**Hand-over after the visit: crop-spraying drone**

The customer builds farm machinery and sells through dealers to spraying contractors and growers' co-operatives. They want a multi-rotor spraying drone for wet paddies, terraces and small fields where a tractor can't go. They plan 3,000 a year, and dealers must be able to repair it with hand tools.

What it must do:
- Carry 20 litres (20 kg) of spray. Ready to fly with battery and empty tank it should weigh 26.2 kg.
- Hover fully loaded while spraying for 0.12 h on one charge, drawing no more than 6,700 W. The dealers' chargers serve 48.1 V packs.
- Have total thrust of at least 1.5 times the loaded weight, for gusts and steering.
- Deliver 9 litres a minute, with the drop size adjustable in flight, independently of the flow.
- Follow a planned route and the ground below, watch for obstacles ahead and show the pilot a forward view.

How it is used:
- Between fields it rides in a pickup bed, in a space 1.4 m by 1.1 m, and is made ready there without tools.
- Crews in gloves turn it round at the field edge. Fresh liquid and a charged battery must go in without tools, and the battery must not go in the wrong way round. The filling lance is 70 mm across.
- Loaded landings reach 2 g, on rough ground.
- It works in sun, dust and its own spray, including solvent-based products, and is hosed down daily. Electronics are to be sealed to IP67.

The customer has no preference on how it is made or who supplies the parts.

The designer's answer:

**What the rotors must lift**

The brief allows 26.2 kg plus 20 kg, or 113 N a rotor on four rotors. My running mass sum is worse, about 31 kg empty, so I size for 51.3 kg: 126 N a rotor in hover, and 189 N at the required 1.5 times.

Rotor count comes first, because the power limit is tight. Four rotors centred at 547 and 555 mm from the middle can be 1,015 mm across, with 79 mm between neighbouring discs. That is 4 x 0.81 = 3.24 m2 of disc. Six rotors on the same circle, with the same gaps, shrink to about 700 mm and 2.31 m2. Hover power goes with the inverse root of area, so they need 18% more. Four rotors take about 30 A each, or 5.8 kW; six would take 6.8 kW before a drop is sprayed. Four it is.

Each rotor is driven directly by an outrunner of 85 rpm/V. I estimate 228 N and 11 N m at 2,800 rpm. Hover then falls at about 2,080 rpm and 11 x (2,080/2,800)² = 6.1 N m, or 1.3 kW against 1.5 kW continuous; its continuous torque is to be confirmed. The motor gives 0.112 N m per amp, so the controller's 100 A limit allows 11.2 N m. Two 6002 bearings carry the shaft; the lower takes the lift and the upper slides on a wave washer.

At eight blades a machine, 24,000 a year, I mould them in PA6-GF30. That material is limp for a blade, so the root is 14 mm thick at the eye, swells to 15 mm and then thins, with pockets from below that run out on ramps. The aerofoil sits 3 mm above the eye, so centrifugal pull bends the root against the lift.

**Getting two metres of rotor into a pickup**

Folding the blades alone isn't enough: with rigid arms the motors stand 1,110 mm apart before their housings are counted. So the arms fold too, all rearward, the front pair by 110 degrees and the rear pair by 45. With blades laid back along the arms, the machine measures about 1.21 by 0.96 m.

A hinge with play would let the rotors wander. Each arm therefore turns on an 8 mm pin, and a second pin 36 mm away carries a star knob that draws a cone into a seat, open or folded. At 3 N m on M8 this gives 3/(0.2 x 0.008) = 1.9 kN, enough to pinch the fork onto the lug and take up the 0.2 mm between them. A spring plunger is the safety catch.

The rear arm is the worse case. Peak lift at 628 mm from the pivot gives 143 N m, or 2.7 kN at each fork plate. On one 8 mm pin, with 4.6 mm of bearing length in the plate past its chamfer, that is 73 MPa, even if the second pin takes nothing. The arm is 40 x 1.5 mm tube in 6061-T6; where it leaves the sleeve, 228 N x 0.579 m over 1,683 mm3 gives 78 MPa. Both are under a third of the 240 MPa yield; fatigue at the sleeve's edge and the cable slots has to be worked out. Stiffness stays open: I estimate the first bending mode at about 12 Hz behind and 20 to 23 Hz in front, and the rotors pass through both as they run up; the tubes must be stiffened if a sum shows that this upsets the flight control.

**A frame with a hole in the middle**

Tank and battery must drop in from above, so a central plate is out. Two extruded channels, 50 x 25 x 5 mm, run fore and aft, tied by two cross members and a bulkhead. The tank's shoulder rests on rubber pads, on the channels behind and on a deck across them in front, and its sump hangs between. A flat tank wholly above the frame would stand about 60 mm taller and leave its last litre spread over a wide floor. The liquid's centre lies 22 mm ahead of the rotor centre, so 20 kg makes only 4.3 N m of trim. The price is ground clearance: the tank outlet is 38 mm above level ground.

Battery and tank slide in flared guides, and ramps push their latches back. The battery's left rail is 25 mm wide and its right 20, so it can't go in reversed. The tank's coupling closes itself, and an acetal runner leads the sump past it.

The tank is rotationally moulded in HDPE, which forms the hollow sump, handle and guide ribs in one piece. A neck of 100 mm bore is welded on, with a basket strainer inside.

On landing, 2 g puts 250 N on each leg, 125 mm outboard of its fixing: 31 N m. The 26 x 1.5 mm skid tube sees 47 MPa, and the cross member 76 MPa at its tapped holes. Coming down on one skid doubles both, to 152 MPa at most against 240. On one leg alone the cross member would reach 304, so that landing has to be worked out and the member thickened to suit.

**Dose and drop size kept apart**

A pressure nozzle ties drop size to flow. A spinning disc sets it by speed, so one 72 mm disc hangs under each rear motor, in the downwash. At 16,000 rpm and 5.2 l/min the liquid takes 0.087 kg/s x 1,676 rad/s x (0.036 m)² = 0.19 N m, against 0.2 N m continuous; the 4.5 l/min asked for takes 0.16. The motor beds in gap filler in a die-cast pod cooled by the rotor's wash.

Each disc has its own peristaltic pump. Only the tube and its fittings touch the liquid, the pinched tube shuts off the flow, and turns measure the dose. Three rollers leave 3.9 mm for two 2.4 mm walls, a squeeze of a fifth. About 12 ml a turn at 430 rpm gives 5.2 l/min. I allow 1.5 N m; a 100 W gearmotor gives 2.2.

**Current, water and hoses**

The battery lead is 2 x 25 mm2 to studs in the nose, then a fused AWG10 pair goes to each arm. Leads and hoses pass the hinges in loose loops. Controllers are potted in finned die-cast cases on the arms. Nose and spray box close on 2 mm sponge; hard pads round the screws stop it at 1.4 mm, so tighter screws don't squeeze it further and load the thin decks. Cables enter through slit rubber. Flight computer, both radars, camera, antennas, the rotor motors' stators and magnets, the pump and atomizer motors, cells and latches are bought.

Between the battery's plug and its socket 2 mm stay open, through which spray would reach the blades. A frame of very soft sponge on the plug, 3 mm thick and 3 mm wide, closes that gap. Squeezed to 2 mm it is specified to press with 20 kPa, against 10 kPa under a metre of water. Over 377 mm2 that is 8 N, and the pack's weight holds down 66 N x 22/102 = 14 N there, so the seal doesn't tilt the pack. A rubber cap, not in the model yet, is to cover the socket while the pack is out. The lamp boards sit in hollows that drain and aren't sealed, so they are to be coated (the model still has them bare) with clear silicone on both faces, and over the plug once it is in; it peels off for repair.

**Making and building it**

At 3,000 a year, constant sections are extruded, sawn and drilled; housings are moulded, with draft and even walls; leg sockets, pods, bells and controller cases are die-cast and machined only at their seats and holes. Decks are laser cut.

The frame goes together first, then the spray system from below, the nose deck, skids and antenna posts. Arms arrive complete and are pinned on. Nose housing and canopy close over the plugged cables, then come propellers, tank and battery. An arm comes off by its two pins and its plugs in the nose, and a rear one also by its hose and its plug in the spray box; side hatches reach the flight computer.

**Against the brief**

- **Empty mass, 26.2 kg:** missed. I estimate 31 kg, with aluminium arms and moulded blades among the causes. The four arm tubes weigh only 1.2 kg, so carbon ones would leave most of the gap: will the customer accept 31 kg?
- **20 litres, 20 kg:** the lift sums carry it; the tank's volume is to be tested by filling.
- **6,700 W:** 120 A for rotors, 18.5 A for spraying and about 20 W of electronics make 6.68 kW. There is almost no margin: 0.1 kg more takes 5,770 W x 1.5 x 0.1/51.3 = 17 W, about all that is left. The lamps' silicone, 0.3 mm thick and 8 g in all, takes about 1 W. What the taller skids, the thicker cross members, the higher battery handle and the atomizer plugs weigh must therefore be saved elsewhere; to be tested in hover.
- **0.12 h at 48.1 V:** 804 Wh of the pack's 962 Wh; to be tested with the power.
- **Thrust, 1.5 times:** 1.8 for a rigid blade, about 1.65 once it twists; to be tested.
- **9 l/min:** 10.3 by displacement; to be tested with water. **Drop size:** to be tested.
- **Route, ground, obstacles, view:** equipment fitted; to be tested in flight.
- **Pickup space:** met, 1.21 x 0.96 m, without tools.
- **Turnround in gloves:** no tools, and the battery is keyed; latches and guides are to be cycled. The battery's handle leaves only 27 mm for gloved fingers and must stand higher.
- **70 mm lance:** met; the strainer narrows to 78 mm at its floor.
- **2 g landing:** tube and cross members hold on paper on one skid, not yet on one leg; castings are to be drop-tested. Rough ground is missed: stones or stubble over 38 mm high can strike the tank outlet. The skids must be taller, by as much as the customer's fields ask; that adds bending and weight, so the landing and hover sums have to be redone.
- **IP67:** to be tested, with the coated lamp boards and with the battery's socket both plugged and capped. **Solvents:** missed: they swell silicone hoses and EPDM seals and crack PC lenses and PC-ABS covers, so these need resistant materials. **Hosing:** to be tested. **Sun:** not shown; plastics need UV-stable grades, and the closed nose's heat has to be worked out.
- **Hand-tool repair:** met for arms, propellers and pumps; missed for the atomizer motors, whose cable is soldered on, so changing one takes an iron. That cable needs a sealed plug at the pod, and room for it has to be found.
- **3,000 a year:** processes suit it; not costed.

The blades worry me most. I estimate flutter from about 3,250 rpm if the nylon is soft, not far above 2,800, so a whirl and fatigue test of wet blades comes before any flight. At full spray the battery lead and atomizer cables run warm for enclosed wire, at 140 A in 25 mm2 and 7.1 A in 0.75 mm2; thicker cores must go in unless a heat sum clears them. The tail shroud is also a long, thin moulding that may need more wall at its rim, which a warping estimate must settle before tooling.

To the customer: the model that follows doesn't yet have the socket's cap, the lamps' coating, the resistant materials, the higher battery handle, the taller skids, the thicker cross members, the atomizer plugs or the weight savings that must offset them. All of them must be in before it is released.

design.py (build123d, millimetres) builds the pieces and their assembly, and ends with product, the parts list, where each made piece names the folder of its shop programs. Its other words: bodies: what moves as one, the first standing still; joins: how the copies of a body hold; joints: a tree, each at 0 in the pose drawn; stops: copies that meet at the end of a range; order: each copy with the way it comes from, and how far; show: about six seconds of the product at work; carries: the load of its use; yearly: how many are made in a year; spec: the ratings, loads, sizes and flows of such a product; drives: what moves each axis; tools: tool points with their payload; balances: it walks, flies, swims or balances; harnesses: wires and cables with their ends, holds and runs, cut to length; tolerances: datums, sizes and fits that matter, by piece. Part 1 of 5:

FILE: design.py
"""Crop-spraying quadcopter with a 20 litre tank. X is forward, Y left, Z up."""
import math
from collections import defaultdict, namedtuple
from functools import cache

from build123d import *


# ---- Layout
ROTOR_X, ROTOR_Y = 547, 555
ARM_Z = 276  # height of the arms' axes and of the frame's middle
ROOTS = {"front": (199, -165), "rear": (-12, -205)}  # inner ends of the right arm tubes
FOLD = {"front": 110, "rear": 45}  # both pairs fold rearward
SIDES = {-1: "right", 1: "left"}
DRAFT, CAST_DRAFT, SHUT_OFF = 1, 2, 3  # the last on edges along which a mould's halves meet
WALL, CORNER_R = 2.5, 1.2  # of mouldings, and of their inside corners
CAST_R = 0.8  # inside corners of die castings
PITCH = {3: 0.5, 4: 0.7, 5: 0.8, 6: 1, 8: 1.25, 12: 1.5}
CLEAR = {3: 3.4, 4: 4.5, 5: 5.5, 6: 6.6, 8: 8.5}
BOARD_T = 1.6
SHEET_T, SHEET_GAP = 1, 0.8  # sealing washers, free and squeezed
SPONGE_T, SPONGE_GAP = 2, 1.4  # the housings' gaskets, free and squeezed
EAR_H, EAR_PAD_D = 4, 9  # the housings' screws clamp pads beside the gaskets, which set their squeeze
PILOT_D, BOSS_D = 2.3, 6.5  # for 2.9 tapping screws
DRAIN_D, BREATHER_D, MEMBRANE_D, MEMBRANE_T = 3, 4, 10, 0.3  # open hollows drain; sealed housings breathe through a membrane

# ---- Frame (z from its middle)
FRAME_X, FRAME_Y, FRAME_H = (-282, 280), 136, 50
CHANNEL_W, CHANNEL_T, CHANNEL_R = 25, 5, 0.5
FLANGE_Y = 121  # line of the screws in the side members' flanges
FRAME_TOP = FRAME_H / 2
CROSS_X, CROSS_W, CROSS_T, CROSS_SCREWS = (-264, 257), 35, 10, (-10, 10)
CROSS_Z = CHANNEL_T + CROSS_T / 2 - FRAME_TOP
CROSS_HALF = FRAME_Y - CHANNEL_T
CROSS_TAPS = [(x, y) for x in CROSS_SCREWS for y in (-45, 45)]
BULKHEAD_X, BULKHEAD_T, BULKHEAD_H, BULKHEAD_SCREWS, BULKHEAD_WAY, BULKHEAD_HOLE = -118, 8, 38, (-14, 14), 112, 24
DECK_T, DECK_X = 3, (76, 219)
BUNDLES = {"battery": 18.4, "arm": 11, "rear arm": 12.6, "spray": 7.7, "atomizer": 6.4, "pump": 6.2, "bus": 2.2, "coax": 1.8}  # across
DECK_SCREWS = [(x, s * FLANGE_Y) for x in (86, 112, 138, 166) for s in (-1, 1)]
# Cable tie stand-offs: x, y, heading and kind on the lower deck; x on the left side member
DECK_TIES = {"dock": (108, 28, -25, "tall"),
             **{f"{side} {name}": (x, s * y, s * heading, kind) for s, side in SIDES.items()
                for name, x, y, heading, kind in (("branch", 147, 37, -20, "tall"), ("corner", 104, 62, -30, "tall"), ("hose", 84, 100, 0, "short"))}}
WEB_TIES, TIE_H = {"tail": -215, "bay": -150, "sump": -44}, {"tall": 26, "short": 10}
PADS = {2: [(145, -104), (145, 104)], 5: [(-55, -123), (-55, 123)]}  # strips under the tank, by thickness
SHROUD_X, SHROUD_TOP, SHROUD_BOTTOM, SHROUD_SEAM = (-297, 8), 72, -72, 60
SHROUD_STEP = [(-131, 90), (-127, 42), (-110, 26), (-92, 26), (-88, -32), (30, -32), (30, 90)]
SHROUD_HEM = [(-350, -120), (-350, -24), (-178, -24), (-160, -58), (-48, -70), (51, -42), (51, -120)]
SHROUD_SCREWS, SHROUD_STAY, STAY_L = [(-240, 14), (-128, 14), (-108, 14)], (-179, 34), 26.5
GUIDE_H, GUIDE_T, GUIDE_FLOOR, GUIDE_CHEEK, GUIDE_SCREWS, GUIDE_CATCH = 39, 8, 101.4, 3.6, (-21, 21), 17
FLARE, FLARE_ANGLE, TANK_PLAY = 6, 30, 1  # the guides' mouths; the moulded tank's guides stand further out than the battery's
RUNNER_PROFILE, RUNNER_Y, RUNNER_SCREWS = [(33, 0), (33.2, 10), (58, 49), (62.5, 49)], 30, [(48, -37), (48, 37)]  # over the lower deck
POST_X, POST_Y, POST_D, POST_Z, POST_EARS = 72, 202, 43, (-43, 22, 63), (-26, 26)
CONTACT_X, CONTACT_SCREWS = 124, (-11, 11)

# ---- Arm hinge (x outward from the tube's inner end, the lug on +y)
TUBE_D, TUBE_WALL = 40, 1.5
SLEEVE_L, SLEEVE_H, SLEEVE_SHOULDER, SLEEVE_SCREW, LUG_Y, LUG_OUT, LUG_WALL = 60, 46, 2, 50, 29, 38, 6
PIVOT_X, LOCK_X, STOP_X = 12, 30, 48
PIVOT_D, BUSH_D, STOP_D, LOCK_D, LOCK_THREAD = 8, 10, 8, 6, 12
LATCHES = {"Latch": (GUIDE_T, 30, 6, 13), "Tank latch": (GUIDE_T, 36, 9, 13), "Arm latch": (5, 8, 5, 8)}  # plungers: length of thread and of body, stroke, length of knob
CONE_SEAT, CONE_DEPTH, CONE_PROUD, KNOB_D, KNOB_H, KNOB_TURN = 14, 2.4, 2.5, 40, 12, 900  # the clamp under each hinge
OVERTRAVEL = 1  # degrees past open before the stop, so that latch and cone always find their seats
BRACKET_H, BRACKET_T, BRACKET_REACH = 58.4, 5, {"front": 103, "rear": 92}
FORK_GAP, FORK_FROM, FACE_STOCK, LEAD_IN = 48.2, 30, 0.4, 1  # fork and lug are milled to size
BRACKET_X = {"front": (146, 222), "rear": (-86, 39)}
BRACKET_MITRES = {"front": (4, 0), "rear": (0, 30)}
BRACKET_SCREWS = {"front": (154, 212), "rear": (-72, -16)}
BRACKET_ROWS = (-12, 12)
PORT_X, PORT_D = {"front": 181, "rear": 16}, 32

# ---- Arm end (x outward from the motor's axis, z from the tube's)
MOUNT_X, MOUNT_TOP, MOUNT_BOTTOM, MOUNT_SIDE, MOUNT_PLATE, EAR_Y = (-36, 54), 64, -38, 23.5, 6, 10
CLAMP_SCREWS, SLIT = [(-16, -30), (14, -30)], 2
MOTOR_SCREWS = [(x, y) for x in (-13, 13) for y in (-28.2, 28.2)]
COVER_Y, COVER_BLISTER, COVER_WALL = 37, 41, 2
COVER_OUTLINE = [(-66, -7), (24, -7), (37, -29), (51.6, -15.7, 13), (51.6, 63.6), (-52, 63.6), (-66, 48)]
BLISTER_OUTLINE = [(-61, 1), (30, 1), (46, -6), (46, 59), (38, 59), (30, 50), (-54, 50), (-61, 43)]
PANEL = (-47, 19, 12, 41)
COVER_SCREWS = [(-29, 24), (29, 24)]
GUARD_X, GUARD_Y, GUARD_Z, GUARD_FACE = 38, 39, (-42, 81), 78
GUARD_HEM = [(20, -45), (52, -16, 14), (52, 120), (20, 120)]
GUARD_PROFILE = [(30, -60), (85, -60), (85, -25, 9), (GUARD_FACE, -17, 9), (GUARD_FACE, 56, 9), (90, 67, 9), (90, 100), (30, 100)]
GUARD_DENTS = [(90, 72), (85, -31)]  # in the two bumpers
END_PLATE_SCREWS = [(y, z) for z in (-27, 61) for y in (-5.5, 5.5)]
END_PLATE_INSET, GATE_FLAT = WALL + 1.2, 0.8  # the flat keeps the gate's stub off the guard
GUARD_SCREWS = [(y, z) for z in (-8, 46) for y in (-31.5, 31.5)]
LENS_W, LENS_H, LENS_Z, LENS_WALL = 34, 67, 19, 1.6
LAMP_X, LAMP_SIZE, LAMP_SCREWS, LAMP_WAY = 64, (54, 58), [(-23, 0), (23, 0)], -4
CASE_X, CASE_Y, CASE_Z, FIN_H, FIN_PITCH, FINS = (-189, -69), 23, (14, 41), 6, 5, 23
SADDLE_TOP, SADDLE_WALL, SADDLE_LEDGE, SADDLE_SEAM, SADDLE_PROUD = 36, 2, (-4, 1, 7), 25, 1.4
CASE_SCREWS = [(-177, 21), (-83, 21)]
ESC_X, ESC_Z, ESC_SIZE, ESC_SCREWS = -129, 25, (114, 40), [(-52, 0), *[(x, y) for x in (7, 45) for y in (-12.5, 12.5)]]  # four stand round the transistors
LEAD_X, LEAD_PITCH, LEAD_HOLE, WIRE_X = -43, 10, 3.6, (-36, -31)  # where the supply's, the bus's and the lamp's leads leave the board
PHASE_X, PHASE_PITCH, PHASE_HOLE, PHASE_Z = 52.5, 9, 3, 31  # the motor's socket
FET_X, FET_Y, FET_H, PAD_X, PAD_Y, PAD_T = (18.2, 33), (-11.5, 0, 11.5), 2.3, (-116.5, -89.5), 16.5, 0.8  # transistors and the thermal pad on them
TOP_SLOT, BOTTOM_SLOT, PEG_X = (-186, -146, 22), (-104, -76, 14), -160  # cable ways in the tube
SEAL_L, SEAL_WIRES, SEAL_HOSE = 8, 6, -9  # the seal in the tube's root and the heights of its holes
SEAL_X = SLEEVE_SCREW - 1.5 - SEAL_L / 2  # it is pushed up to the sleeve's screw

# ---- Motor and hub (z from the mount's top)
SEAT_D, SEAT_BASE, SEAT_H, SEAT_PILOT = 72, 8, 48, 36
BEARING_D, BEARING_W, BEARING_Z, SHAFT_D = 32, 9, (10, 39), 15  # 6002
RACE_D, RACE_W, RACE_DEPTH = 20.4, 3.6, 0.8  # its inner ring and the groove that the balls run in
SPRING_GAP = 1.2  # the upper bearing slides in its seat, on a wave washer
STATOR_D, STATOR_BORE, STATOR_Z, STATOR_TEETH = 87, 42, (22, 44), 36
RING_D, RING_BORE, RING_Z, MAGNETS = 95, 88, (21, 45), 42
BELL_D, BELL_BEAD, BELL_Z, BELL_HUB, VENTS = 101, 0.8, (6, 62), 69, 30
SHAFT_HEAD = 19
SHAFT_BORE, SHAFT_BORE_L, SHAFT_PLUG_L = 10, 47.5, 5  # the shaft is hollow to save weight; a plug keeps the spray out
HUB_SCREWS = [(x, y) for x in (-11, 11) for y in (-11, 11)]
HUB_LOWER_T, HUB_UPPER_T, HUB_GAP, WASHER_T = 5, 4, 16, 1.6  # a glass-filled blade needs a deeper root than a carbon one
BLADE_PIVOT, EYE_D, EYE_L, SPACER_D = 33, 26, 20, 8
PIVOT_ZONE = 0.05  # position of the blade bolts' holes
THRUST_T, WAVE_GAP, EYE_BUSH = 0.5, 1, 14  # nylon washers, wave washer and bronze bush at a blade's eye
EYE_T = HUB_GAP - 2 * THRUST_T - WAVE_GAP
BLADE_Z = BELL_HUB + HUB_LOWER_T + THRUST_T + EYE_T / 2
BLADE_RISE = 3  # the aerofoil lies above the eye, so that its centrifugal pull bends the root against the lift
# From the pivot: station, leading edge, trailing edge, pitch angle, camber in per cent, thickness, edge thickness, droop
BLADE_ROWS = [(EYE_L, EYE_D / 2, -EYE_D / 2, 0, 0, EYE_T, EYE_T, BLADE_RISE),  # the eye's own section
              (32, 14, -15, 2, 0, EYE_T, 13.5, 2.7), (44, 16.5, -19.5, 7, 0.5, 15, 9, 2), (56, 19, -28, 12.5, 1, 13.3, 3.8, 1.3),
              (76, 24, -43, 18, 3, 6.8, 1.2, 0.4), (104, 27, -55, 20, 4.5, 6.4, 1, 0),
              (145, 27, -53, 18, 5.5, 6, 1, 0), (200, 26, -47, 16, 6, 5.5, 1, 0), (265, 23, -39, 13.5, 6, 4.9, 1, 0), (330, 20, -32, 12, 6, 4.2, 1, 0), (390, 16, -26, 10.5, 6, 3.5, 1, 0),
              (435, 11, -22, 10, 6, 2.8, 1, 0), (460, 4, -20, 9.5, 5, 2.2, 1, 2), (474.5, -8, -19, 9, 3, 1.6, 1, 5)]
BLADE_STEPS = 3  # sections from one row to the next
# Pockets under the root: plan, and x and z of the floor's knees; a ramp follows the last
BLADE_POCKETS = [([(5.2, 6.6), (100, 6), (100, 25.5), (40, 9.7), (5.2, 9.6)], [(32, 3.8), (62, 6.5)]),
                 ([(10, -1.5), (100, -3.4), (100, 2.3), (10, 1.5)], [(60, 4.2)]),
                 ([(5.2, -6.6), (100, -5.5), (100, -17), (48, -16.5, 20), (30, -9.6), (5.2, -9.6)], [(26, 2.8), (66, -1.2)])]
POCKET_SKIN, POCKET_RAMP, POCKET_KNEE_R, POCKET_END_R, POCKET_FLOOR_R = 3.6, 10, 40, 1.4, 1

# ---- Atomizer (z from the top of its pod)
STALK_X, STALK_L, STALK_D, POD_LEAN = -4, 90, 25, 7
STALK_SCREWS = [(-27, -5.5), (27, 5.5)]
POD_D, POD_L, POD_SCREWS, POD_BULGE = 42, 62, [(0, -22.5), (0, 22.5)], -19
POD_WALL, POD_LUG_Z, POD_SEAM, POD_KNEE = 1.5, -57, -36, -28
POD_GATE = (8, 1.6)  # width and height of the land on which the gate is trimmed
COLLAR_D, COLLAR_L = 9, 9  # the feed pipe is glued into it
POD_BOLT, POD_WAY, STALK_WAY, CABLE_WAY = 5, -5.2, 9, 7  # the motor's cable comes down inside the stalk
SPINNER_D, SPINNER_L, SPINNER_SCREWS = 36, 46, [(0, -12.5), (0, 12.5)]
DRIVER_D, DRIVER_L, FILLER_L = 26, 10, 31  # the motor's narrow end holds its driver; gap filler leads its heat into the pod
DISC_D, DISC_Z, DISC_RIBS = 72, -78, 24
PIPE_D, PIPE_WALL, PIPE_X, PIPE_Z, PIPE_R, PIPE_END, PIPE_DIP = 6, 0.5, -35, (-38, -66.5), 12, -11, 15  # aimed at the disc's hub

# ---- Skids (x, and the rise in the hoop's leaning plane)
SKID_D, SKID_WALL, SKID_R, SKID_LEAN, LEG_RAKE = 26, 1.5, 65, 28, 29
SHOE_D, SHOE_L, SHOE_X = 30, 50, (-235, 165)
SKID_RISE = (ARM_Z - FRAME_TOP - SHOE_D / 2) / math.cos(math.radians(SKID_LEAN))
SKID_CORNERS = [(-355, 95), (-270, 0), (249, 0), (334, 120)]
LEG_X = [x - math.copysign((SKID_RISE - s) * math.tan(math.radians(LEG_RAKE)), x) for x, s in SKID_CORNERS[::3]]
SOCKET_L, SOCKET_W, SOCKET_FLANGE, SOCKET_BOLT, LEG_END = 80, 35, 6, 45, 16
SOCKET_SCREWS, WING_X, WING_SCREWS = (-32, -58), -5.4, (28, 44)  # two in the side member; two in the cross member, against the legs' splay

# ---- Tank (z from the ground); each body is a plan, a front and a side outline
TANK_WALL, TANK_Z, TANK_R = 2.5, 306, 10
SHOULDER = ([(-120, 124), (-88, 165), (178, 165), (215, 122)], [(TANK_Z, 154), (330, 165), (419, 165), (435, 146), (469, 62)],
            [(-120, TANK_Z), (202, TANK_Z), (215, 340), (215, 430), (196, 469), (52, 469), (-14, 412, 12), (-120, 412)])
TOWER_X, TOWER_Z, TOWER_SIZE = -34, 395, (148, 144, 44)
SUMP = ([(-112, 78), (-95, 95), (6, 95), (30, 68)], [(40, 95), (350, 95)], [(-112, 40), (30, 40), (30, 350), (-112, 350)])
SHOULDER_FACETS = [[(-120, 118, 374), (-86, 165, 322), (-120, 100, TANK_Z)], [(150, 165, 425), (178, 165, 392), (196, 120, 446)]]  # three points of each cut corner
SUMP_Y, SUMP_R, FLUTE_W, FLUTE_DEPTH = 95, 20, 33, 4
RIB_X, RIB_W, RIB_R, RIB_RAMP, LATCH_GAP = -42, 23, 3, (176, 215), 2.5  # the guide ribs stand in the flutes; their pointed ends push the latch back
LEAD_GROOVE, GROOVE_D, TANK_DIMPLE = [(-17, 432), (-17, 336), (160, 336)], 6, (120, 351)
HANDLE_PATH, HANDLE_SECTION, HANDLE_R = [(0, 479), (58, 505), (146, 517), (178, 455)], (23, 28), 24
NECK_AT, NECK_LEAN, NECK_D, NECK_L, NECK_BORE, NECK_PITCH = (-58, 0, 502), 21, 120, 22, 100, 4
NECK_BOSS, NECK_OPENING, NECK_WALL, NECK_COLLAR, THREAD_L, RUN_OUT = 130, 106, 5.5, 4, 13, 4  # the cap comes off in about three turns
CAP_D, CAP_H, GASKET_T, GASKET_SQUEEZE = 126, 20, 1.7, 0.3
PROBE_AT, PROBE_BOSS, PROBE_NECK, PROBE_BORE, PROBE_PITCH, PROBE_L = (-57, -113, 459), 62, 48, 30, 3, 13
OUTLET_AT, OUTLET_D, OUTLET_H, DOCK_X, DOCK_D = (-10, 0, 40), 24, 28, 76, 14  # the riser lies inside the tank, so the sump has nothing to hook on
LIFT = 300

# ---- Battery (z from its underside)
BATTERY_AT, BATTERY_X, BATTERY_Y, BATTERY_R = (-184, 0, 76), 58, 95, 12
SHELL_T, SHELL_Z, SHELL_GAP = 1, (3, 264), 1
SHELL_HEM = SHELL_Z[0] + 1  # the sheet ends above the round corners in the foot
RAIL_W, RAIL_T, FOOT_H = {-1: 20, 1: 25}, 6, 30  # the wider left rail keys the pack
RAMP_W, RAMP_ANGLE = 8, 15  # the left rail pushes the latch back
RAIL_SCREWS = [(end * (RAIL_W[s] / 2 - 4), s * (BATTERY_Y + RAIL_T / 2)) for end in (-1, 1) for s in SIDES]
VENT, VENT_PITCH, VENT_Z, VENT_ROWS = 6.5, 16, 42, 13
SIDE_VENTS, FACE_VENTS = (17, 33), (-64, -48, -32, 32, 48, 64)
HEAD_H, HEAD_BACK, GRIP_X, GRIP_SPAN, GRIP_H, GRIP_D, GRIP_R = 20, -97, -20, 110, 32, 10, 17
HORN_AT, HORN_D, HORN_H = (44, 80), 26, 14  # bumpers on the head's front corners

# ---- Nose (z from the ground)
NOSE_X, NOSE_Y, NOSE_WALL, NOSE_TAPER, NOSE_DRAFT = (223, 412), 82, 2.2, 3, 2
PORCH_X, PORCH_TOP, ENTRY_X, ENTRY_T, ENTRY_HALF = 205, 302, 210, 8, 72  # the cables enter the nose through a rubber block in a porch
NOSE_Z = ARM_Z + CROSS_Z + CROSS_T / 2
NOSE_FLOOR = NOSE_Z + DECK_T
NOSE_SEAT = NOSE_FLOOR + SPONGE_GAP
NOSE_EARS = [(x, s * y) for x, y in ((292, 86), (350, 83)) for s in (-1, 1)]
PORCH_EARS = [(228, -89), (228, 89)]
# Holes in that block: y, z and bundle
ENTRIES = {"battery": (0, 285, "battery"), "spray": (-38, 293, "spray"),
           **{name.format(side): (s * y, z, kind) for s, side in SIDES.items() for name, y, z, kind in (
               ("front {}", 50, 283, "arm"), ("rear {}", 26.5, 283, "arm"), ("{} RTK", 66, 291, "coax"), ("{} radio", 66, 286, "coax"))}}
# Station, crown, half width of the crown, height of the shoulder crease
CANOPY_ROWS = [(221, 420, 42, 394), (263, 409, 43, 384), (306, 393, 44, 371), (349, 374, 46, 353), (402, 344, 48, 323), (452, 312, 50, 296)]
CANOPY_HEM = [(150, 395), (300, 356), (311, 363), (365, 339), (374, 285), (377, 240), (408, 240), (432, 283), (508, 357), (508, 200), (150, 200)]
CANOPY_SCREWS = [(238, 379), (390, 290)]
CANOPY_BASE, CANOPY_BROW = 230, [(460, 283), (434, 348)]  # the nose turns down over the camera
CANOPY_HEEL = 374  # its rear edge leans forward from this height
HATCH, HATCH_T, HATCH_LAP = [(286, 282), (313, 359), (361, 337), (370, 282)], 1.5, 10  # side doors to the flight computer's plugs
HATCH_SCREWS = [(294, 288), (316, 351), (356, 333), (363, 288)]
TRAY_PROFILE = [(277, 280), (277, 246), (350, 182), (366, 182), (369, 242), (430, 242), (430, 280)]
RADAR_AT, RADAR_D, RADAR_L, RADAR_TOP = (412, 0, 196), 84, 128, 242
RADAR_SCREWS, RADAR_LEAD, GROMMET_D = [(x, y) for x in (384, 400) for y in (-35, 35)], (390, 55), 10
CAMERA_Z, CAMERA_D = 292, 12
POWER_AT, POWER_SIZE, STANDOFF_L = (292, 0), (76, 136), 8
POWER_SCREWS = [(-6, 0), *[(x, y) for x in (-8, 32) for y in (-62, 62)]]
TERMINAL_X, TERMINAL_PITCH, TERMINAL_H, TERMINAL_HOLE, LUG_T = -16, 20, 12, 6, 2.5  # studs for the battery's ring lugs
COMPUTER_AT, COMPUTER_SIZE, DAMPER_H = (362, 0), (50, 84, 28), 8
COMPUTER_WALL, SOCKET_OUT, COAX_X, COAX_Z, DATA_Z = 28, 3, 8, 18, 7  # its sockets
DAMPERS = [(x, y) for x in (-17, 17) for y in (-33, 33)]
COMPUTER_PAD = 36  # a soft pad leads its heat into the deck
NOSE_BREATHER, TRAY_DRAIN = (390, -55), (358, 0)

# ---- Pumps (z along the shaft from the cradle, y up) and spray box (frame's z)
PUMP_X, PUMP_Y, PUMP_Z = 96, 76, 162
HOSE_D, HOSE_BORE, HOSE_R, HOSE_Z = 14.4, 9.6, 34, 18.5
TRACK_R = HOSE_R + HOSE_D / 2
PUMP_WALL, PUMP_DEPTH, PUMP_TOP, UNION_TOP = 3, 33, 48, 64
PUMP_SCREWS = [(-33.5, -33.5), (33.5, -33.5), (-14, 43), (14, 43)]
ROLLER_D, ROLLER_L, ROLLER_R, ROLLER_PIN, ROLLERS = 20, 19, 27.3, 6, (90, 210, 330)  # they squeeze the tube's two walls by a fifth
ROLLER_SEAT, ROLLER_RING, ROLLER_W = 13, 8.2, 5  # two sealed 686 bearings in each roller
CARRIER_HUB, CARRIER_H, CARRIER_END = 10, 13, 14
GEARMOTOR_D, GEARMOTOR_L, GEARMOTOR_SCREWS = 42, 64, [(x, y) for x in (-11.5, 11.5) for y in (-11.5, 11.5)]
CRADLE_T, CRADLE_R, CRADLE_X, CLINCH_HOLE = 3, 4, (-41, 46), 5.4
CRADLE_SCREWS = [(x, y) for x in (-6, 30) for y in (-52, 52)]
DOCK_SCREWS = [(DOCK_X + 14, -14), (DOCK_X + 14, 14)]
BOX_X, BOX_Y, BOX_Z = (150, 218), 84, -98
BOX_EARS = [(x, y) for x in (166, 204) for y in (-92, 92)]
BOX_BREATHER = (177, 50)
BOX_WINDOW = (158, 198, -62, 62)  # in the lower deck, closed by a rubber plate; its holes: x, y and bundle
BOX_ENTRIES = {"spray": (180, -51, "spray"), "probe": (167, -54, "bus"), **{f"{side} atomizer": (180, s * 33, "atomizer") for s, side in SIDES.items()}}
SPRAY_X, SPRAY_SIZE, SPRAY_LIFT = 177, (44, 140), 9
SPRAY_SCREWS = [(x, y) for x in (-16, 16) for y in (-64, 64)]
TERRAIN_X, TERRAIN_SIZE, TERRAIN_LEAD = 189, (50, 70, 38), 205
TERRAIN_SCREWS = [(TERRAIN_X + x, y) for x in (-17, 17) for y in (-26, 26)]

X, Y, Z = Vector(1, 0, 0), Vector(0, 1, 0), Vector(0, 0, 1)
ADD, CUT, COMMON = Mode.ADD, Mode.SUBTRACT, Mode.INTERSECT


# ======== Sketches and features that the pieces share
def polar(r, angle):
    return r * math.cos(math.radians(angle)), r * math.sin(math.radians(angle))


def slope(angle):
    return math.tan(math.radians(angle))


def rect(x0, x1, y0, y1, r=0):
    with BuildSketch() as sketch:
        with Locations(((x0 + x1) / 2, (y0 + y1) / 2)):
            RectangleRounded(abs(x1 - x0), abs(y1 - y0), r) if r else Rectangle(abs(x1 - x0), abs(y1 - y0))
    return sketch.face()


def centred(w, h, r=0, x=0, y=0):
    return rect(x - w / 2, x + w / 2, y - h / 2, y + h / 2, r)


def disc(d, x=0, y=0):
    with BuildSketch() as sketch:
        with Locations((x, y)):
            Circle(d / 2)
    return sketch.face()


def slot(length, width, x=0, y=0, angle=0):
    with BuildSketch() as sketch:
        with Locations((x, y)):
            SlotOverall(length, width, rotation=angle)
    return sketch.face()


def outline(points, r=0, inset=0):
    """A polygon, moved in by inset; a third number gives a corner its own radius."""
    corners = [Vector(*p[:2]) for p in points]
    radii = [p[2] if len(p) > 2 else r for p in points]
    if sum(a.cross(b).Z for a, b in zip(corners, corners[1:] + corners[:1])) < 0:
        corners, radii = corners[::-1], radii[::-1]
    moved = []
    for k, corner in enumerate(corners):
        a, b = (corner - corners[k - 1]).normalized(), (corners[(k + 1) % len(corners)] - corner).normalized()
        moved.append((corner + Z.cross(a + b) * (inset / (1 + a.dot(b))), radii[k] and max(radii[k] - inset * math.copysign(1, a.cross(b).Z), 0.5)))
    with BuildSketch() as sketch:
        Polygon(*[p for p, _ in moved], align=None)
        for p, radius in moved:
            if radius:
                fillet(sketch.vertices().sort_by_distance(p)[0], radius)
    return sketch.face()


def both_sides(half):
    return [*half, *[(p[0], -p[1], *p[2:]) for p in half[::-1]]]


def merged(*faces, less=()):
    with BuildSketch() as sketch:
        for face in faces:
            add(face)
        for face in less:
            add(face, mode=CUT)
    return sketch.face()


def bossed(face, d, spots, mode):
    """Round bosses, blended into the outline of a wall or a room."""
    with BuildSketch() as sketch:
        add(face)
        add([disc(d, *p) for p in spots], mode=mode)
        fillet([v for v in sketch.vertices() if face.outer_wire().distance_to(v) < 0.01 and any(v.distance_to(p) < d for p in spots)], 2)
    return sketch.face()


def prism(face, start, end, draft=0, on=Plane.XY):
    """The face drawn from start to end along the plane's normal, narrowing by draft."""
    way = Z * abs(end - start)
    solid = Solid.extrude_taper(face, way, draft) if draft else Solid.extrude(face, way)
    return (solid if end > start else solid.mirror(Plane.XY)).moved(on.offset(start).location)


def cupped(face, start, end, draft, radius=CORNER_R):
    """A prism with a rounded end: the room in a moulding."""
    room = prism(face, start, end, draft)
    return room.fillet(radius, edges_at(room, Axis.Z, -(end > start)))


def pad(faces, start, end, draft=0, on=Plane.XY, mode=ADD):
    add([prism(f, start, end, draft, on) for f in (faces if isinstance(faces, list) else [faces])], mode=mode)


def pocket(faces, start, end, draft=0, on=Plane.XY):
    pad(faces, start, end, draft, on, CUT)


def spun(profile, at=Location(), inset=0):
    """A profile of (radius, z) turned about Z."""
    return Solid.revolve(Plane.XZ * outline(profile, inset=inset), 360, Axis.Z).moved(at)


def ring(bore, d, z0, z1, at=Location()):
    return spun([(bore / 2, z0), (d / 2, z0), (d / 2, z1), (bore / 2, z1)], at)


def facing(point, way):
    return Plane(Vector(point), z_dir=way).location


def d_shape(d, flat):
    return merged(disc(d), less=[rect(-d, d, flat, d)])


# kind: drill, ream, seat (reamed, with a lead-in), tap (d is the thread), sink (for a countersunk screw of size d)
Bore = namedtuple("Bore", "at way d depth kind", defaults=["drill"])


def drill_point(d):
    return d / 2 / slope(59)


def bore_profile(hole):
    r, depth = hole.d / 2, hole.depth
    if hole.kind == "tap":
        core, run = r - PITCH[hole.d] / 2, depth + 2 * PITCH[hole.d]
        return [(0, 0), (r, 0), (r, depth), (core, depth), (core, run), (0, run + drill_point(2 * core))]
    if hole.kind == "seat":
        return [(0, 0), (r + LEAD_IN / 2, 0), (r, LEAD_IN / 2), (r, depth), (0, depth)]
    if hole.kind == "sink":
        head, r = 1.12 * hole.d, CLEAR[hole.d] / 2
        return [(0, 0), (head, 0), (r, head - r), (r, depth), (0, depth)]
    return [(0, 0), (r, 0), (r, depth), (0, depth + drill_point(hole.d))]


def drill(holes):
    add([spun(bore_profile(h), facing(h.at, h.way)) for h in holes], mode=CUT)


def edges_at(part, axis, end):
    return part.faces().sort_by(axis)[end].outer_wire().edges()


def blend(builder, solid, radius, mode=ADD, where=lambda edge: True):
    """Joins or intersects, and rounds the edges along which the two meet."""
    combined = builder.part + solid if mode == ADD else builder.part & solid
    add(combined.solid().fillet(radius, new_edges(builder.part, solid, combined=combined).filter_by(where)), mode=Mode.REPLACE)


def sheet_gasket(blank):  # soft closed-cell EPDM sponge, which follows the thin decks and covers between their screws
    with BuildPart() as gasket:
        pad(blank, 0, SPONGE_T)
    return gasket.part


def arm_line(kind):
    """Heading and length of a right arm, from the tube's inner end to the motor."""
    x, y = ROOTS[kind]
    run = Vector((ROTOR_X if kind == "front" else -ROTOR_X) - x, -ROTOR_Y - y)
    return math.degrees(math.atan2(run.Y, run.X)), run.length


def lug_point(kind, x, fold=0):
    """Where a hole of a right sleeve's lug lies in the frame's plan."""
    heading = arm_line(kind)[0]
    pivot = Vector(ROOTS[kind]) + Vector(PIVOT_X, -LUG_Y).rotate(Axis.Z, heading)
    return pivot + Vector(polar(x - PIVOT_X, heading - fold))


# ======== Tank
NECK = Pos(NECK_AT) * Rot(0, -NECK_LEAN, 0)
TANK_CATCH_Z = ARM_Z - FRAME_TOP - GUIDE_H + GUIDE_CATCH


def faceted(views, inset, r=TANK_R, corners=()):
    plan, front, side = views
    with BuildPart() as body:
        pad(outline(both_sides(plan), inset=r), 0, 600)
        pad(outline([(y, z) for z, y in both_sides(front)], inset=r), -300, 300, on=Plane.YZ, mode=COMMON)
        pad(outline(side, inset=r), -300, 300, on=Plane.XZ, mode=COMMON)
        for a, b, c in ([Vector(x, s * y, z) for x, y, z in corner] for corner in corners for s in SIDES):
            out = (b - a).cross(c - a)
            split(bisect_by=Plane(a, z_dir=out * (out.Y * a.Y)).offset(-r), keep=Keep.BOTTOM)
        offset(amount=r - inset)
    return body.part


def tank_handle(inset):
    with BuildPart() as handle:
        with BuildLine(Plane.XZ) as path:
            FilletPolyline(*HANDLE_PATH, radius=HANDLE_R)
        with BuildSketch(Plane(path.line @ 0, x_dir=Y, z_dir=path.line % 0)):
            RectangleRounded(HANDLE_SECTION[1] - 2 * inset, HANDLE_SECTION[0] - 2 * inset, TANK_R - inset)
        sweep()
    return handle.part


def filler_tower(inset):
    seat, (length, width, r) = Plane(NECK).offset(-NECK_L - inset), TOWER_SIZE
    with BuildPart() as tower:
        loft([Pos(TOWER_X, 0, TOWER_Z) * centred(length - 2 * inset, width - 2 * inset, r - inset),
              seat * centred(NECK_BOSS - 2 * inset, NECK_BOSS - 2 * inset, NECK_BOSS / 2 - 1 - inset)], ruled=True)
        fillet(edges_at(tower, Axis(seat.origin, seat.z_dir), -1), 5 - inset)
    return tower.part


def probe_boss(inset):
    x, y, z = PROBE_AT
    with BuildPart() as boss:
        pad(slot(PROBE_BOSS - y - 2 * inset, PROBE_BOSS - 2 * inset, x, y / 2, 90), z - 70, z - PROBE_L - inset)
        fillet(edges_at(boss, Axis.Z, -1), 7 - inset)
    return boss.part


def tank_sump(inset):
    floor, half = SUMP_Y - FLUTE_DEPTH, FLUTE_W / 2
    with BuildPart() as sump:
        add(faceted(SUMP, inset, SUMP_R))
        for s in SIDES:
            flute = prism(outline([(RIB_X + x, s * y, r) for y, x, r in both_sides([(floor, half, 6), (floor + 12, half + 13, 0)])], inset=-inset), 0, 400)
            fluted = sump.part - flute
            add(fluted.fillet(6 - inset, new_edges(sump.part, flute, combined=fluted)), mode=Mode.REPLACE)
    return sump.part


def guide_rib(front, side, inset):
    """Both sides' ribs, from half outlines of (z, y) and (z, x)."""
    with BuildPart() as rib:
        pad(outline([(y, z) for z, y in both_sides(front)], inset=inset), -100, 100, on=Plane.YZ)
        pad(outline([(RIB_X + x, z) for z, x in both_sides(side)], inset=inset), -110, 110, on=Plane.XZ, mode=COMMON)
        fillet(rib.edges(), max(RIB_R - inset, 2))
    return rib.part


def guide_ribs(inset):
    """The latch enters between them, over the lower one's flat ledge"""
    (foot, full), crest, half, gap = RIB_RAMP, SUMP_Y + RAIL_T, RIB_W / 2, LOCK_D / 2 + LATCH_GAP
    ledge, upper = TANK_CATCH_Z - gap, (TANK_CATCH_Z + gap + 2, TANK_Z - 14)
    return [guide_rib([(foot, SUMP_Y - FLUTE_DEPTH - 5), (full, crest), (ledge, crest)], [(foot, 6), (full, half), (ledge, half)], inset),
            guide_rib([(z, crest) for z in upper], [(z, half) for z in upper], inset)]


def tank_marks(inset):
    """The groove for the probe's lead, and a dimple in each side."""
    wall = SHOULDER[0][1][1]
    with BuildPart() as groove:
        with BuildLine(Plane.XZ.offset(wall + 1)) as path:
            FilletPolyline(*LEAD_GROOVE, radius=16)
        with BuildSketch(Plane(path.line @ 0, x_dir=-Y, z_dir=path.line % 0)):
            Circle(GROOVE_D / 2 + inset)
        sweep()
        if inset:
            pad(disc(GROOVE_D + 2 * inset), 0, inset, 30, Plane(path.line @ 1, z_dir=path.line % 1))
    return [groove.part, *[Pos(TANK_DIMPLE[0], s * (wall + 2), TANK_DIMPLE[1]) * Solid.make_sphere(4 + inset) for s in SIDES]]


@cache
def tank_body(inset=0):
    with BuildPart() as body:
        add(faceted(SHOULDER, inset, corners=SHOULDER_FACETS))
        for solid, blend in ((tank_sump(inset), 5), (filler_tower(inset), 5), (probe_boss(inset), 3), (tank_handle(inset), 3), *[(rib, 1.5) for rib in guide_ribs(inset)]):
            joined = body.part + solid
            add(joined.fillet(blend + inset, new_edges(body.part, solid, combined=joined)), mode=Mode.REPLACE, clean=False)
        add(tank_marks(inset), mode=CUT, clean=False)
    return body.part


TANK_HOLES = [Bore(Vector(PROBE_AT) + Z * (1 - PROBE_L), -Z, PROBE_BORE, 6), Bore(Vector(OUTLET_AT) - Z, Z, OUTLET_D, 6), Bore((DOCK_X, 0, TANK_Z - 1), Z, DOCK_D, 6)]


def make_tank():  # rotationally moulded
    with BuildPart() as tank:
        add(tank_body())
        add(tank_body(TANK_WALL), mode=CUT)
        pocket(disc(NECK_OPENING), -NECK_L - 6, 0, on=Plane(NECK))
        drill(TANK_HOLES)
    return tank.part


RELIEF_D = NECK_D - 5  # behind the neck's thread
CAP_RIM, CAP_GROOVE, GASKET_SEAT = GASKET_T + 3 - CAP_H, (0.5 - RUN_OUT, 0.5), 115


def make_filler_neck(turned=True):
    r, bore, floor = NECK_D / 2, NECK_D / 2 - NECK_WALL, NECK_COLLAR - NECK_L
    outside = [(RELIEF_D / 2, floor), (RELIEF_D / 2, floor + RUN_OUT), (r, floor + RUN_OUT), (r, -1), (r - 1, 0)] if turned else [(r + 0.4, floor), (r + 0.2, -1.2), (r - 1, 0)]
    with BuildPart() as neck:
        spigot = [(NECK_BORE / 2, -NECK_L - 2), (NECK_OPENING / 2 - 0.5, -NECK_L - 2), (NECK_OPENING / 2 - 0.1, -NECK_L)]
        add(spun([*spigot, (r + 2.1, -NECK_L), (r + 2, floor), *outside, (bore, 0), (bore - 0.3, floor - 1), (NECK_BORE / 2, floor - 1)]))
    return neck.part


def cap_room(turned=True):
    r, start = NECK_D / 2, -1 - THREAD_L
    low, high = CAP_GROOVE
    mouth = [(0, CAP_RIM), (r + 0.6, CAP_RIM), (r, start)]  # centres the cap before its thread takes
    wall = [(r, low), (r + 0.2, low), (r + 0.2, high), (GASKET_SEAT / 2, high)] if turned else [(GASKET_SEAT / 2 + 0.2, start)]
    return spun([*mouth, *wall, (GASKET_SEAT / 2, GASKET_T), (0, GASKET_T)])


def make_filler_cap(turned=True):
    top, r = CAP_RIM + CAP_H, CAP_D / 2
    with BuildPart() as cap:
        add(spun([(0, CAP_RIM), (r - 0.3, CAP_RIM), (r - 0.6, top, 3), (0, top)]))
        pad([disc(3, *polar(r - 1, a)) for a in range(0, 360, 10)], CAP_RIM, top - 4, DRAFT)  # grip ribs
        add(spun([(13, top), (16, top), (15.5, top + 2), (13.5, top + 2)]))  # guards the vent
        pocket([disc(7, *polar(r - 21, a)) for a in range(30, 360, 60)], top, top - 0.8, 30)  # dimples
        add(cap_room(turned), mode=CUT)
        pocket(disc(8), 0, top)
    return cap.part


def gasket_blank():
    return merged(disc(GASKET_SEAT + 0.3), less=[disc(NECK_BORE + 6)])


def make_cap_gasket():
    with BuildPart() as gasket:
        pad(gasket_blank(), 0, GASKET_T + GASKET_SQUEEZE)
    return gasket.part


# ======== Nose
def nose_half(x, z=NOSE_SEAT):
    """Half the width of the nose housing's side."""
    return NOSE_Y - (x - NOSE_X[0]) * slope(NOSE_TAPER) - (z - NOSE_SEAT) * slope(NOSE_DRAFT)


def nose_plan(x0=PORCH_X, inset=0):
    return outline(both_sides([(x, nose_half(x)) for x in (x0, NOSE_X[1])]), 8, inset)


@cache
def canopy_body(inset=0):
    with BuildPart() as body:
        sections = []
        for k, (x, crown, half, crease) in enumerate(CANOPY_ROWS):
            x += bool(inset) * ((k == len(CANOPY_ROWS) - 1) - (k == 0))
            drop = inset * (1 + 0.04 * k)
            side = [(CANOPY_BASE - inset, nose_half(x, CANOPY_BASE - inset) + WALL + 0.05 - inset, 0),
                    (crease - drop / 2, nose_half(x, crease - drop / 2) + WALL + 0.05 - inset, 9 - inset), (crown - drop, half - inset / 3, 22 - inset)]
            sections.append(Plane.YZ.offset(x) * outline([(y, z, r) for z, y, r in both_sides(side)]))
        loft(sections)
        pad(outline([(200, 200), (460, 200), *CANOPY_BROW, (400, 450), (200, 450)], inset=inset), -120, 120, on=Plane.XZ, mode=COMMON)
        split(bisect_by=Plane((CANOPY_ROWS[0][0], 0, CANOPY_HEEL), z_dir=X.rotate(Axis.Y, SHUT_OFF)))
    return body.part


def canopy_hem():
    return prism(outline(CANOPY_HEM, 3), -120, 120, on=Plane.XZ)


def nose_seats(screws, sides=SIDES):
    """Points on the housing's sides under screws, with their normals."""
    return [(Vector(x, s * nose_half(x, z), z), Vector(slope(NOSE_TAPER), s, slope(NOSE_DRAFT)).normalized()) for x, z in screws for s in sides]


CANOPY_HOLES = [Bore(p + n * 4, -n, CLEAR[3], 6) for p, n in nose_seats(CANOPY_SCREWS)]

def make_canopy(drilled=True):
    with BuildPart() as canopy:
        add(canopy_body())
        add(canopy_body(WALL), mode=CUT)
        add(canopy_hem(), mode=CUT)
        (x0, z0), (x1, z1) = CANOPY_BROW
        inner_brow = canopy.faces().filter_by(Axis((0, 0, 0), (z1 - z0, 0, x0 - x1))).sort_by(Axis.X)[0]
        fillet(inner_brow.edges().sort_by(Axis.Z)[1:], WALL)
        if drilled:
            drill(CANOPY_HOLES)
    return canopy.part


def ears(screws):
    return [slot(24, 13, x, y - math.copysign(6, y), 90) for x, y in screws]


def nose_hull(inset=0):
    roof = [(max(x, NOSE_X[0] + 4), crease - 4) for x, _, _, crease in CANOPY_ROWS]
    with BuildPart() as hull:
        pad(nose_plan(inset=inset), NOSE_SEAT, 400, NOSE_DRAFT)
        side = outline([(190, 250), (190, PORCH_TOP), (NOSE_X[0] + 1, PORCH_TOP, 2), (*roof[0], 4), *[(*p, 60) for p in roof[1:-1]], roof[-1], (roof[-1][0], 250)], inset=inset)
        blend(hull, prism(side, -100, 100, on=Plane.XZ), CORNER_R + NOSE_WALL - inset, COMMON)
    return hull.part


CAMERA_WAY = Vector(1, 0, slope(NOSE_DRAFT)).normalized()
CAMERA_SEAT = Vector(NOSE_X[1] - (CAMERA_Z - NOSE_SEAT) * slope(NOSE_DRAFT), 0, CAMERA_Z)
NOSE_HOLES = [*[Bore(p + n, -n, 4, 6) for p, n in nose_seats(CANOPY_SCREWS + HATCH_SCREWS)], Bore(CAMERA_SEAT + CAMERA_WAY, -CAMERA_WAY, CAMERA_D + 0.5, 6)]


def nose_cable_way():
    return prism(centred(20, 2 * ENTRY_HALF, x=PORCH_X), NOSE_SEAT, PORCH_TOP - NOSE_WALL, NOSE_DRAFT)


def nose_window(inset=0):
    return outline(HATCH, HATCH_LAP + 6, HATCH_LAP + inset)


def make_nose_housing(machined=True):
    with BuildPart() as housing:
        add(nose_hull())
        pad(ears(NOSE_EARS + PORCH_EARS), NOSE_SEAT, NOSE_FLOOR + EAR_H, DRAFT)
        pad([disc(EAR_PAD_D, *p) for p in NOSE_EARS + PORCH_EARS], NOSE_SEAT, NOSE_FLOOR, SHUT_OFF)
        add(nose_hull(NOSE_WALL), mode=CUT)
        add(nose_cable_way(), mode=CUT)
        pocket([disc(CLEAR[4], *p) for p in NOSE_EARS + PORCH_EARS], NOSE_FLOOR, NOSE_FLOOR + EAR_H)
        if machined:
            pocket(nose_window(), -NOSE_Y, NOSE_Y, on=Plane.XZ)
            drill(NOSE_HOLES)
    return housing.part


def nose_gasket_blank():
    return merged(nose_plan(), less=[nose_plan(ENTRY_X, 5)])


def make_nose_gasket():
    return sheet_gasket(nose_gasket_blank())


def make_cable_entry():  # a knife slit leads to each hole; the housing squeezes it shut
    top = PORCH_TOP - NOSE_WALL + 1
    side = [(NOSE_SEAT, ENTRY_HALF + 0.6), (top, ENTRY_HALF - 0.4)]
    with BuildPart() as entry:
        pad(outline([(y, z) for z, y in both_sides(side)]), ENTRY_X - ENTRY_T / 2, ENTRY_X + ENTRY_T / 2, 0.6, Plane.YZ)
        pocket([disc(BUNDLES[kind], y, z) for y, z, kind in ENTRIES.values()], ENTRY_X + ENTRY_T / 2, ENTRY_X - ENTRY_T / 2, 0.6, Plane.YZ)
    return entry.part


def hatch_blank(*windows):
    x, z = HATCH_SCREWS[0]
    return Pos(-x, -z) * merged(outline(HATCH, 5), less=[*windows, *[disc(CLEAR[3], *p) for p in HATCH_SCREWS]])


def hatch_gasket_blank():
    """Its holes pass the inserts, which stand proud of the housing as the hatch's seats."""
    return hatch_blank(nose_window(), *[disc(CLEAR[4], *p) for p in HATCH_SCREWS])


def make_hatch_gasket():
    return sheet_gasket(hatch_gasket_blank())


def make_nose_hatch():  # over sealed modules
    with BuildPart() as hatch:
        pad(hatch_blank(), 0, HATCH_T)
    return hatch.part


def tray_hull(inset=0):
    with BuildPart() as hull:
        pad(nose_plan(TRAY_PROFILE[0][0] + 1, inset), NOSE_Z, 175, NOSE_DRAFT)
        blend(hull, prism(outline(TRAY_PROFILE, 5, inset), -100, 100, on=Plane.XZ), CORNER_R + NOSE_WALL - inset, COMMON)
    return hull.part


def make_nose_tray():
    with BuildPart() as tray:
        add(tray_hull())
        pad(ears(NOSE_EARS), NOSE_Z, NOSE_Z - 3, DRAFT)
        add(tray_hull(NOSE_WALL), mode=CUT)
        pocket([disc(CLEAR[4], *p) for p in NOSE_EARS + RADAR_SCREWS] + [disc(14, *RADAR_LEAD)], RADAR_TOP - 1, NOSE_Z)
        pocket(disc(DRAIN_D, *TRAY_DRAIN), 0, NOSE_Z)
    return tray.part


POWER_POSTS = [(POWER_AT[0] + x, y) for x, y in POWER_SCREWS]
DAMPER_POSTS = [(COMPUTER_AT[0] + x, y) for x, y in DAMPERS]
NOSE_DECK_HOLES = [Bore((x, y, DECK_T), -Z, 3, DECK_T + 1, "tap") for x, y in POWER_POSTS + DAMPER_POSTS]


def nose_deck_blank():
    holes = [disc(CLEAR[4], *p) for p in NOSE_EARS + PORCH_EARS + [(CROSS_X[1] + x, y) for x, y in CROSS_TAPS]]
    return merged(nose_plan(), *ears(NOSE_EARS + PORCH_EARS), less=[*holes, disc(GROMMET_D, *RADAR_LEAD), disc(BREATHER_D, *NOSE_BREATHER)])


def make_nose_deck():
    with BuildPart() as deck:
        pad(nose_deck_blank(), 0, DECK_T)
        drill(NOSE_DECK_HOLES)
    return deck.part


# ======== Tail shroud and antenna posts
def shroud_half(z):
    return FRAME_Y + WALL + (FRAME_TOP - z) * slope(0.6)


def shroud_hull(inset=0):
    half = shroud_half(SHROUD_BOTTOM)
    with BuildPart() as hull:
        pad(outline(both_sides([(SHROUD_X[0] - 1, half, 16), (60, half, 16)]), inset=inset), SHROUD_BOTTOM, SHROUD_TOP - inset, 0.6)
        fillet(edges_at(hull, Axis.Z, -1), 7 - inset)
        split(bisect_by=Plane((SHROUD_X[1], 0, SHROUD_HEM[-2][1]), z_dir=-X.rotate(Axis.Y, -SHUT_OFF)))
        pocket(outline(SHROUD_STEP, 4), -150, 150, on=Plane.XZ)
    return hull.part


SHROUD_HOLES = [*[Bore((x, s * (FRAME_Y + 5), z), -s * Y, CLEAR[4], 7) for s in SIDES for x, z in SHROUD_SCREWS + [SHROUD_STAY] * (s < 0)],
                *[Bore((x, FRAME_Y + 6, z), -Y, 24, 8) for x, z in ((BATTERY_AT[0], FRAME_TOP + GUIDE_CATCH), (RIB_X, TANK_CATCH_Z - ARM_Z))]]


def shroud_hem():
    return prism(outline(SHROUD_HEM, 6), -200, 200, on=Plane.XZ)


def make_tail_shroud(drilled=True):
    x = BATTERY_AT[0]
    bay = [(x + HEAD_BACK - 5, 50), (x - BATTERY_X - 8, 50), (x - BATTERY_X - 8, 113), (0, 113)]
    with BuildPart() as shroud:
        add(shroud_hull())
        split(bisect_by=Plane.XY.offset(SHROUD_SEAM), keep=Keep.BOTTOM)
        add(shroud_hull(0.7))  # the rim steps in
        add([shroud_hull(WALL), shroud_hem()], mode=CUT)
        pocket(outline(both_sides(bay), 6), SHROUD_TOP + 1, SHROUD_TOP - 4, DRAFT)
        if drilled:
            drill(SHROUD_HOLES)
    return shroud.part


POST_REACH = POST_Y - FRAME_Y


def post_plan(inset=0):
    """A keyhole about the post's axis, its stem toward the frame."""
    with BuildSketch() as plan:
        Circle(POST_D / 2 - inset)
        add(rect(inset - 16, 16 - inset, 0, POST_REACH - inset))
        fillet(plan.vertices().group_by(Axis.Y)[-1], max(3 - inset, 2))
        fillet(plan.vertices().filter_by(lambda v: 5 < v.Y < 20), 5 + inset)
    return plan.face()


def post_hull(inset=0):
    bottom, seam, _ = POST_Z
    keyhole = bossed(post_plan(inset), BOSS_D, POST_SCREWS, CUT) if inset else post_plan()
    with BuildPart() as hull:
        for plan, start, end, draft in ((keyhole, seam, inset - seam, 0.6), (disc(POST_D - 1.3 - 2 * inset), 6 - seam, bottom + inset, DRAFT)):
            pad(plan, start, end, draft)
            fillet(edges_at(hull, Axis.Z, 0), CORNER_R)
    return hull.part


POST_EAR_Z, POST_EAR_T, POST_SCREWS = 4, 5, [(-11, 32), (11, 32)]
POST_HOLES = [*[Bore((x, POST_REACH + 1, POST_EAR_Z), -Y, CLEAR[4], POST_EAR_T + 2) for x in POST_EARS], Bore((0, POST_REACH + 1, 0), -Y, 14, 6)]


def make_antenna_post(drilled=True):
    with BuildPart() as post:
        add(post_hull())
        flange = rect(POST_EARS[0] - 6, POST_EARS[1] + 6, POST_REACH - POST_EAR_T - 0.2, POST_REACH, 1)
        blend(post, prism(flange, POST_Z[1], -8, 0.6), CORNER_R, where=lambda edge: edge.bounding_box().size.Z > WALL)
        add([post_hull(WALL), *post_pilots(), *post_cores()], mode=CUT)
        pocket(disc(CLEAR[8]), POST_Z[0], 0)
        if drilled:
            drill(POST_HOLES)
    return post.part


def post_pilots():
    return [prism(disc(PILOT_D + 0.1, *p), POST_Z[1], POST_Z[1] - 12, 0.6) for p in POST_SCREWS]


def post_cores():
    """The screws' bosses are cored out from below."""
    return [prism(disc(4.4, *p), -POST_Z[1], POST_Z[1] - 15, DRAFT) for p in POST_SCREWS]


def post_cap_room():
    return cupped(disc(POST_D - 1 - 2 * WALL), POST_Z[1], POST_Z[2] - WALL, DRAFT)


def make_post_cap():
    _, seam, top = POST_Z
    with BuildPart() as cap:
        pad(disc(POST_D - 1), seam, top, DRAFT)
        fillet(edges_at(cap, Axis.Z, -1), 3)
        blend(cap, prism(disc(3 * POST_REACH), seam, seam + WALL), CORNER_R)
        pad(post_plan(), seam, top, DRAFT, mode=COMMON)
        pad([centred(1.6, 18, x=s * (16 - WALL - 0.9), y=49) for s in (-1, 1)], seam, seam - 2, DRAFT)  # locating tongues
        add(post_cap_room(), mode=CUT)
        pocket([disc(CLEAR[8]), *[disc(CLEAR[3], *p) for p in POST_SCREWS]], seam, top)
    return cap.part


# ======== Skids
def skid_path():
    """Corners of the hoop's centre line, from the rear socket to the front one."""
    drop, out = polar(LEG_END, LEG_RAKE)
    return [(LEG_X[0] - out, SKID_RISE - drop), *SKID_CORNERS, (LEG_X[1] + out, SKID_RISE - drop)]


def skid_holes():
    drop, out = polar(SOCKET_BOLT, LEG_RAKE)
    drain = Bore((0, -SKID_D / 2, 0), Y, DRAIN_D, SKID_WALL + 1)  # under the runner
    return [*[Bore((x + end * out, SKID_RISE - drop, SKID_D / 2), -Z, CLEAR[5], SKID_D + 1) for x, end in zip(LEG_X, (-1, 1))], drain]


def make_skid():
    with BuildPart() as skid:
        with BuildLine() as path:
            FilletPolyline(*skid_path(), radius=SKID_R)
        with BuildSketch(Plane(path.line @ 0, z_dir=path.line % 0)):
            Circle(SKID_D / 2)
            Circle(SKID_D / 2 - SKID_WALL, mode=CUT)
        sweep()
        drill(skid_holes())
    return skid.part


def make_skid_shoe():
    with BuildPart() as shoe:
        add(ring(SKID_D, SHOE_D, 0, SHOE_L))
    return shoe.part


def socket_seat(hand):
    """The frame's underside in a leg socket's coordinates, whose z runs down the leg; x points along the frame toward that leg's end."""
    return Plane(Rot(0, -LEG_RAKE, 0) * Rot(hand * SKID_LEAN, 0, 0))


SOCKET_START = -45
SOCKET_SPOT = SOCKET_W / 2 + 0.8 - (SOCKET_BOLT - 4 - SOCKET_START) * slope(DRAFT)  # the flank under the cross bolt's head


def socket_holes(hand):
    seat = socket_seat(hand)
    return [Bore((0, 0, SOCKET_L), -Z, SKID_D + 0.2, SOCKET_L - LEG_END),
            Bore((0, SOCKET_SPOT, SOCKET_BOLT), -Y, CLEAR[5], SOCKET_W),
            *[Bore(seat.from_local_coords((x, 0, 0)), seat.z_dir, CLEAR[5], SOCKET_FLANGE + 1) for x in SOCKET_SCREWS],
            *[Bore(seat.from_local_coords((WING_X, -hand * y, -CHANNEL_T)), seat.z_dir, CLEAR[5], CHANNEL_T + SOCKET_FLANGE + 1) for y in WING_SCREWS]]


def leg_socket(hand, drilled=True):
    seat, start, reach = socket_seat(hand), SOCKET_START, WING_SCREWS[1] + 10

    def shadow(x0, x1, y0, y1):
        """A rectangle of the seat, y outboard, seen along the leg."""
        return [tuple(seat.from_local_coords((x, hand * y)))[:2] for x, y in ((x0, y0), (x1, y0), (x1, y1), (x0, y1))]

    def between(z0, z1):
        return prism(centred(300, 300), z0, z1, on=seat)

    with BuildPart() as socket:
        for plan in (shadow(-72, 0, -13, 13), shadow(-14, 10, -reach, 0)):  # flange and wing
            add(prism(outline(plan, 4), start, 30, DRAFT) & between(-50, SOCKET_FLANGE))
        pad(centred(SOCKET_W + 3, SOCKET_W + 1.6, 15), start, SOCKET_L, DRAFT)
        gusset = prism(rect(-70, 0, hand * 5, hand * 11), start, SOCKET_L, 0.7)
        add(gusset & prism(outline([(-62, -45), (-61, -24), (-13, 70), (0, 70), (0, -45)]), -30, 30, on=Plane.XZ))
        brace = prism(outline(shadow(1, 8, 2 - reach, 0)), start, SOCKET_L, 0.7)
        add(brace & prism(outline([(-hand * y, z) for y, z in ((50, -45), (50, -22), (13, 56), (0, 56), (0, -45))]), -40, 40, on=Plane.YZ))
        add(between(0, -100), mode=CUT)
        add(prism(outline(shadow(-10, 5, 4 - reach, -20), 3), 5, start, DRAFT) & between(-CHANNEL_T, 0))  # reaches up to the cross member
        add(prism(outline(shadow(-6, 1, 8 - reach, -24), 1.5), start, 10, DRAFT) & between(-CHANNEL_T - 1, 0), mode=CUT)  # cored out
        pocket(disc(SKID_D - 0.6), SOCKET_L, LEG_END, 1.3)
        pocket(disc(SKID_D - 1.5), -20, LEG_END, CAST_DRAFT)
        if drilled:
            drill(socket_holes(hand))
    return socket.part


def make_leg_socket_a():
    return leg_socket(1)


def make_leg_socket_b():
    return leg_socket(-1)


# ======== Arm end
def cover_hull(inset=0):
    """The right cover's body; Plane.XZ looks toward -Y."""
    with BuildPart() as hull:
        pad(outline(COVER_OUTLINE, 5, inset), 0, COVER_Y - inset, DRAFT)
        fillet(edges_at(hull, Axis.Z, -1), 2.6 - inset)
        pad(outline(BLISTER_OUTLINE, 5, inset * 0.7), COVER_Y - inset, COVER_BLISTER - inset, 25)
        x0, x1, z0, z1 = PANEL
        pocket(rect(x0 - inset, x1 + inset, z0 - inset, z1 + inset, 5 + inset), COVER_BLISTER - inset, COVER_BLISTER - 3 - inset, 30)
        pocket([disc(7.4 + 2 * inset, *p) for p in COVER_SCREWS], COVER_BLISTER, MOUNT_SIDE + COVER_WALL - inset, DRAFT)
    return hull.part.moved(Plane.XZ.location)


def cover_notches():
    """Room for the tube, the mount and its top plate."""
    low = [(-80, -40), (70, -40), (70, 50), (42, 50), (42, 8), (-50, 8), (-50, 38.5), (-80, 38.5)]
    return [prism(outline(low), 0, MOUNT_SIDE + 0.3, SHUT_OFF, Plane.XZ), prism(rect(-47.5, 72, 45, 80), 0, COVER_Y - 2.7, SHUT_OFF, Plane.XZ)]


def make_mount_cover_right():
    with BuildPart() as cover:
        add(cover_hull())
        add(cover_hull(COVER_WALL), mode=CUT)
        add(cover_notches(), mode=CUT)
        pocket([disc(CLEAR[3], *p) for p in COVER_SCREWS], 0, COVER_Y, on=Plane.XZ)
    return cover.part


def make_mount_cover_left():
    with BuildPart() as cover:
        add(make_mount_cover_right())
        mirror(about=Plane.XZ, mode=Mode.REPLACE)
    return cover.part


def guard_section(inset):
    return rect(inset - GUARD_Y, GUARD_Y - inset, GUARD_Z[0] + inset, GUARD_Z[1] - inset, 16 - inset)


def guard_hem():
    return prism(outline(GUARD_HEM), -80, 80, on=Plane.XZ)


def guard_hull(inset=0):
    with BuildPart() as hull:
        pad(guard_section(inset), GUARD_X, 95, 3, Plane.YZ)
        pad(outline(GUARD_PROFILE, inset=inset), -50, 50, on=Plane.XZ, mode=COMMON)
        front = [f for f in hull.faces() if f.normal_at().X > 0.3]
        fillet([e for f in front for e in f.edges() if sum(e in g.edges() for g in front) == 1], 6 - inset)
    return hull.part
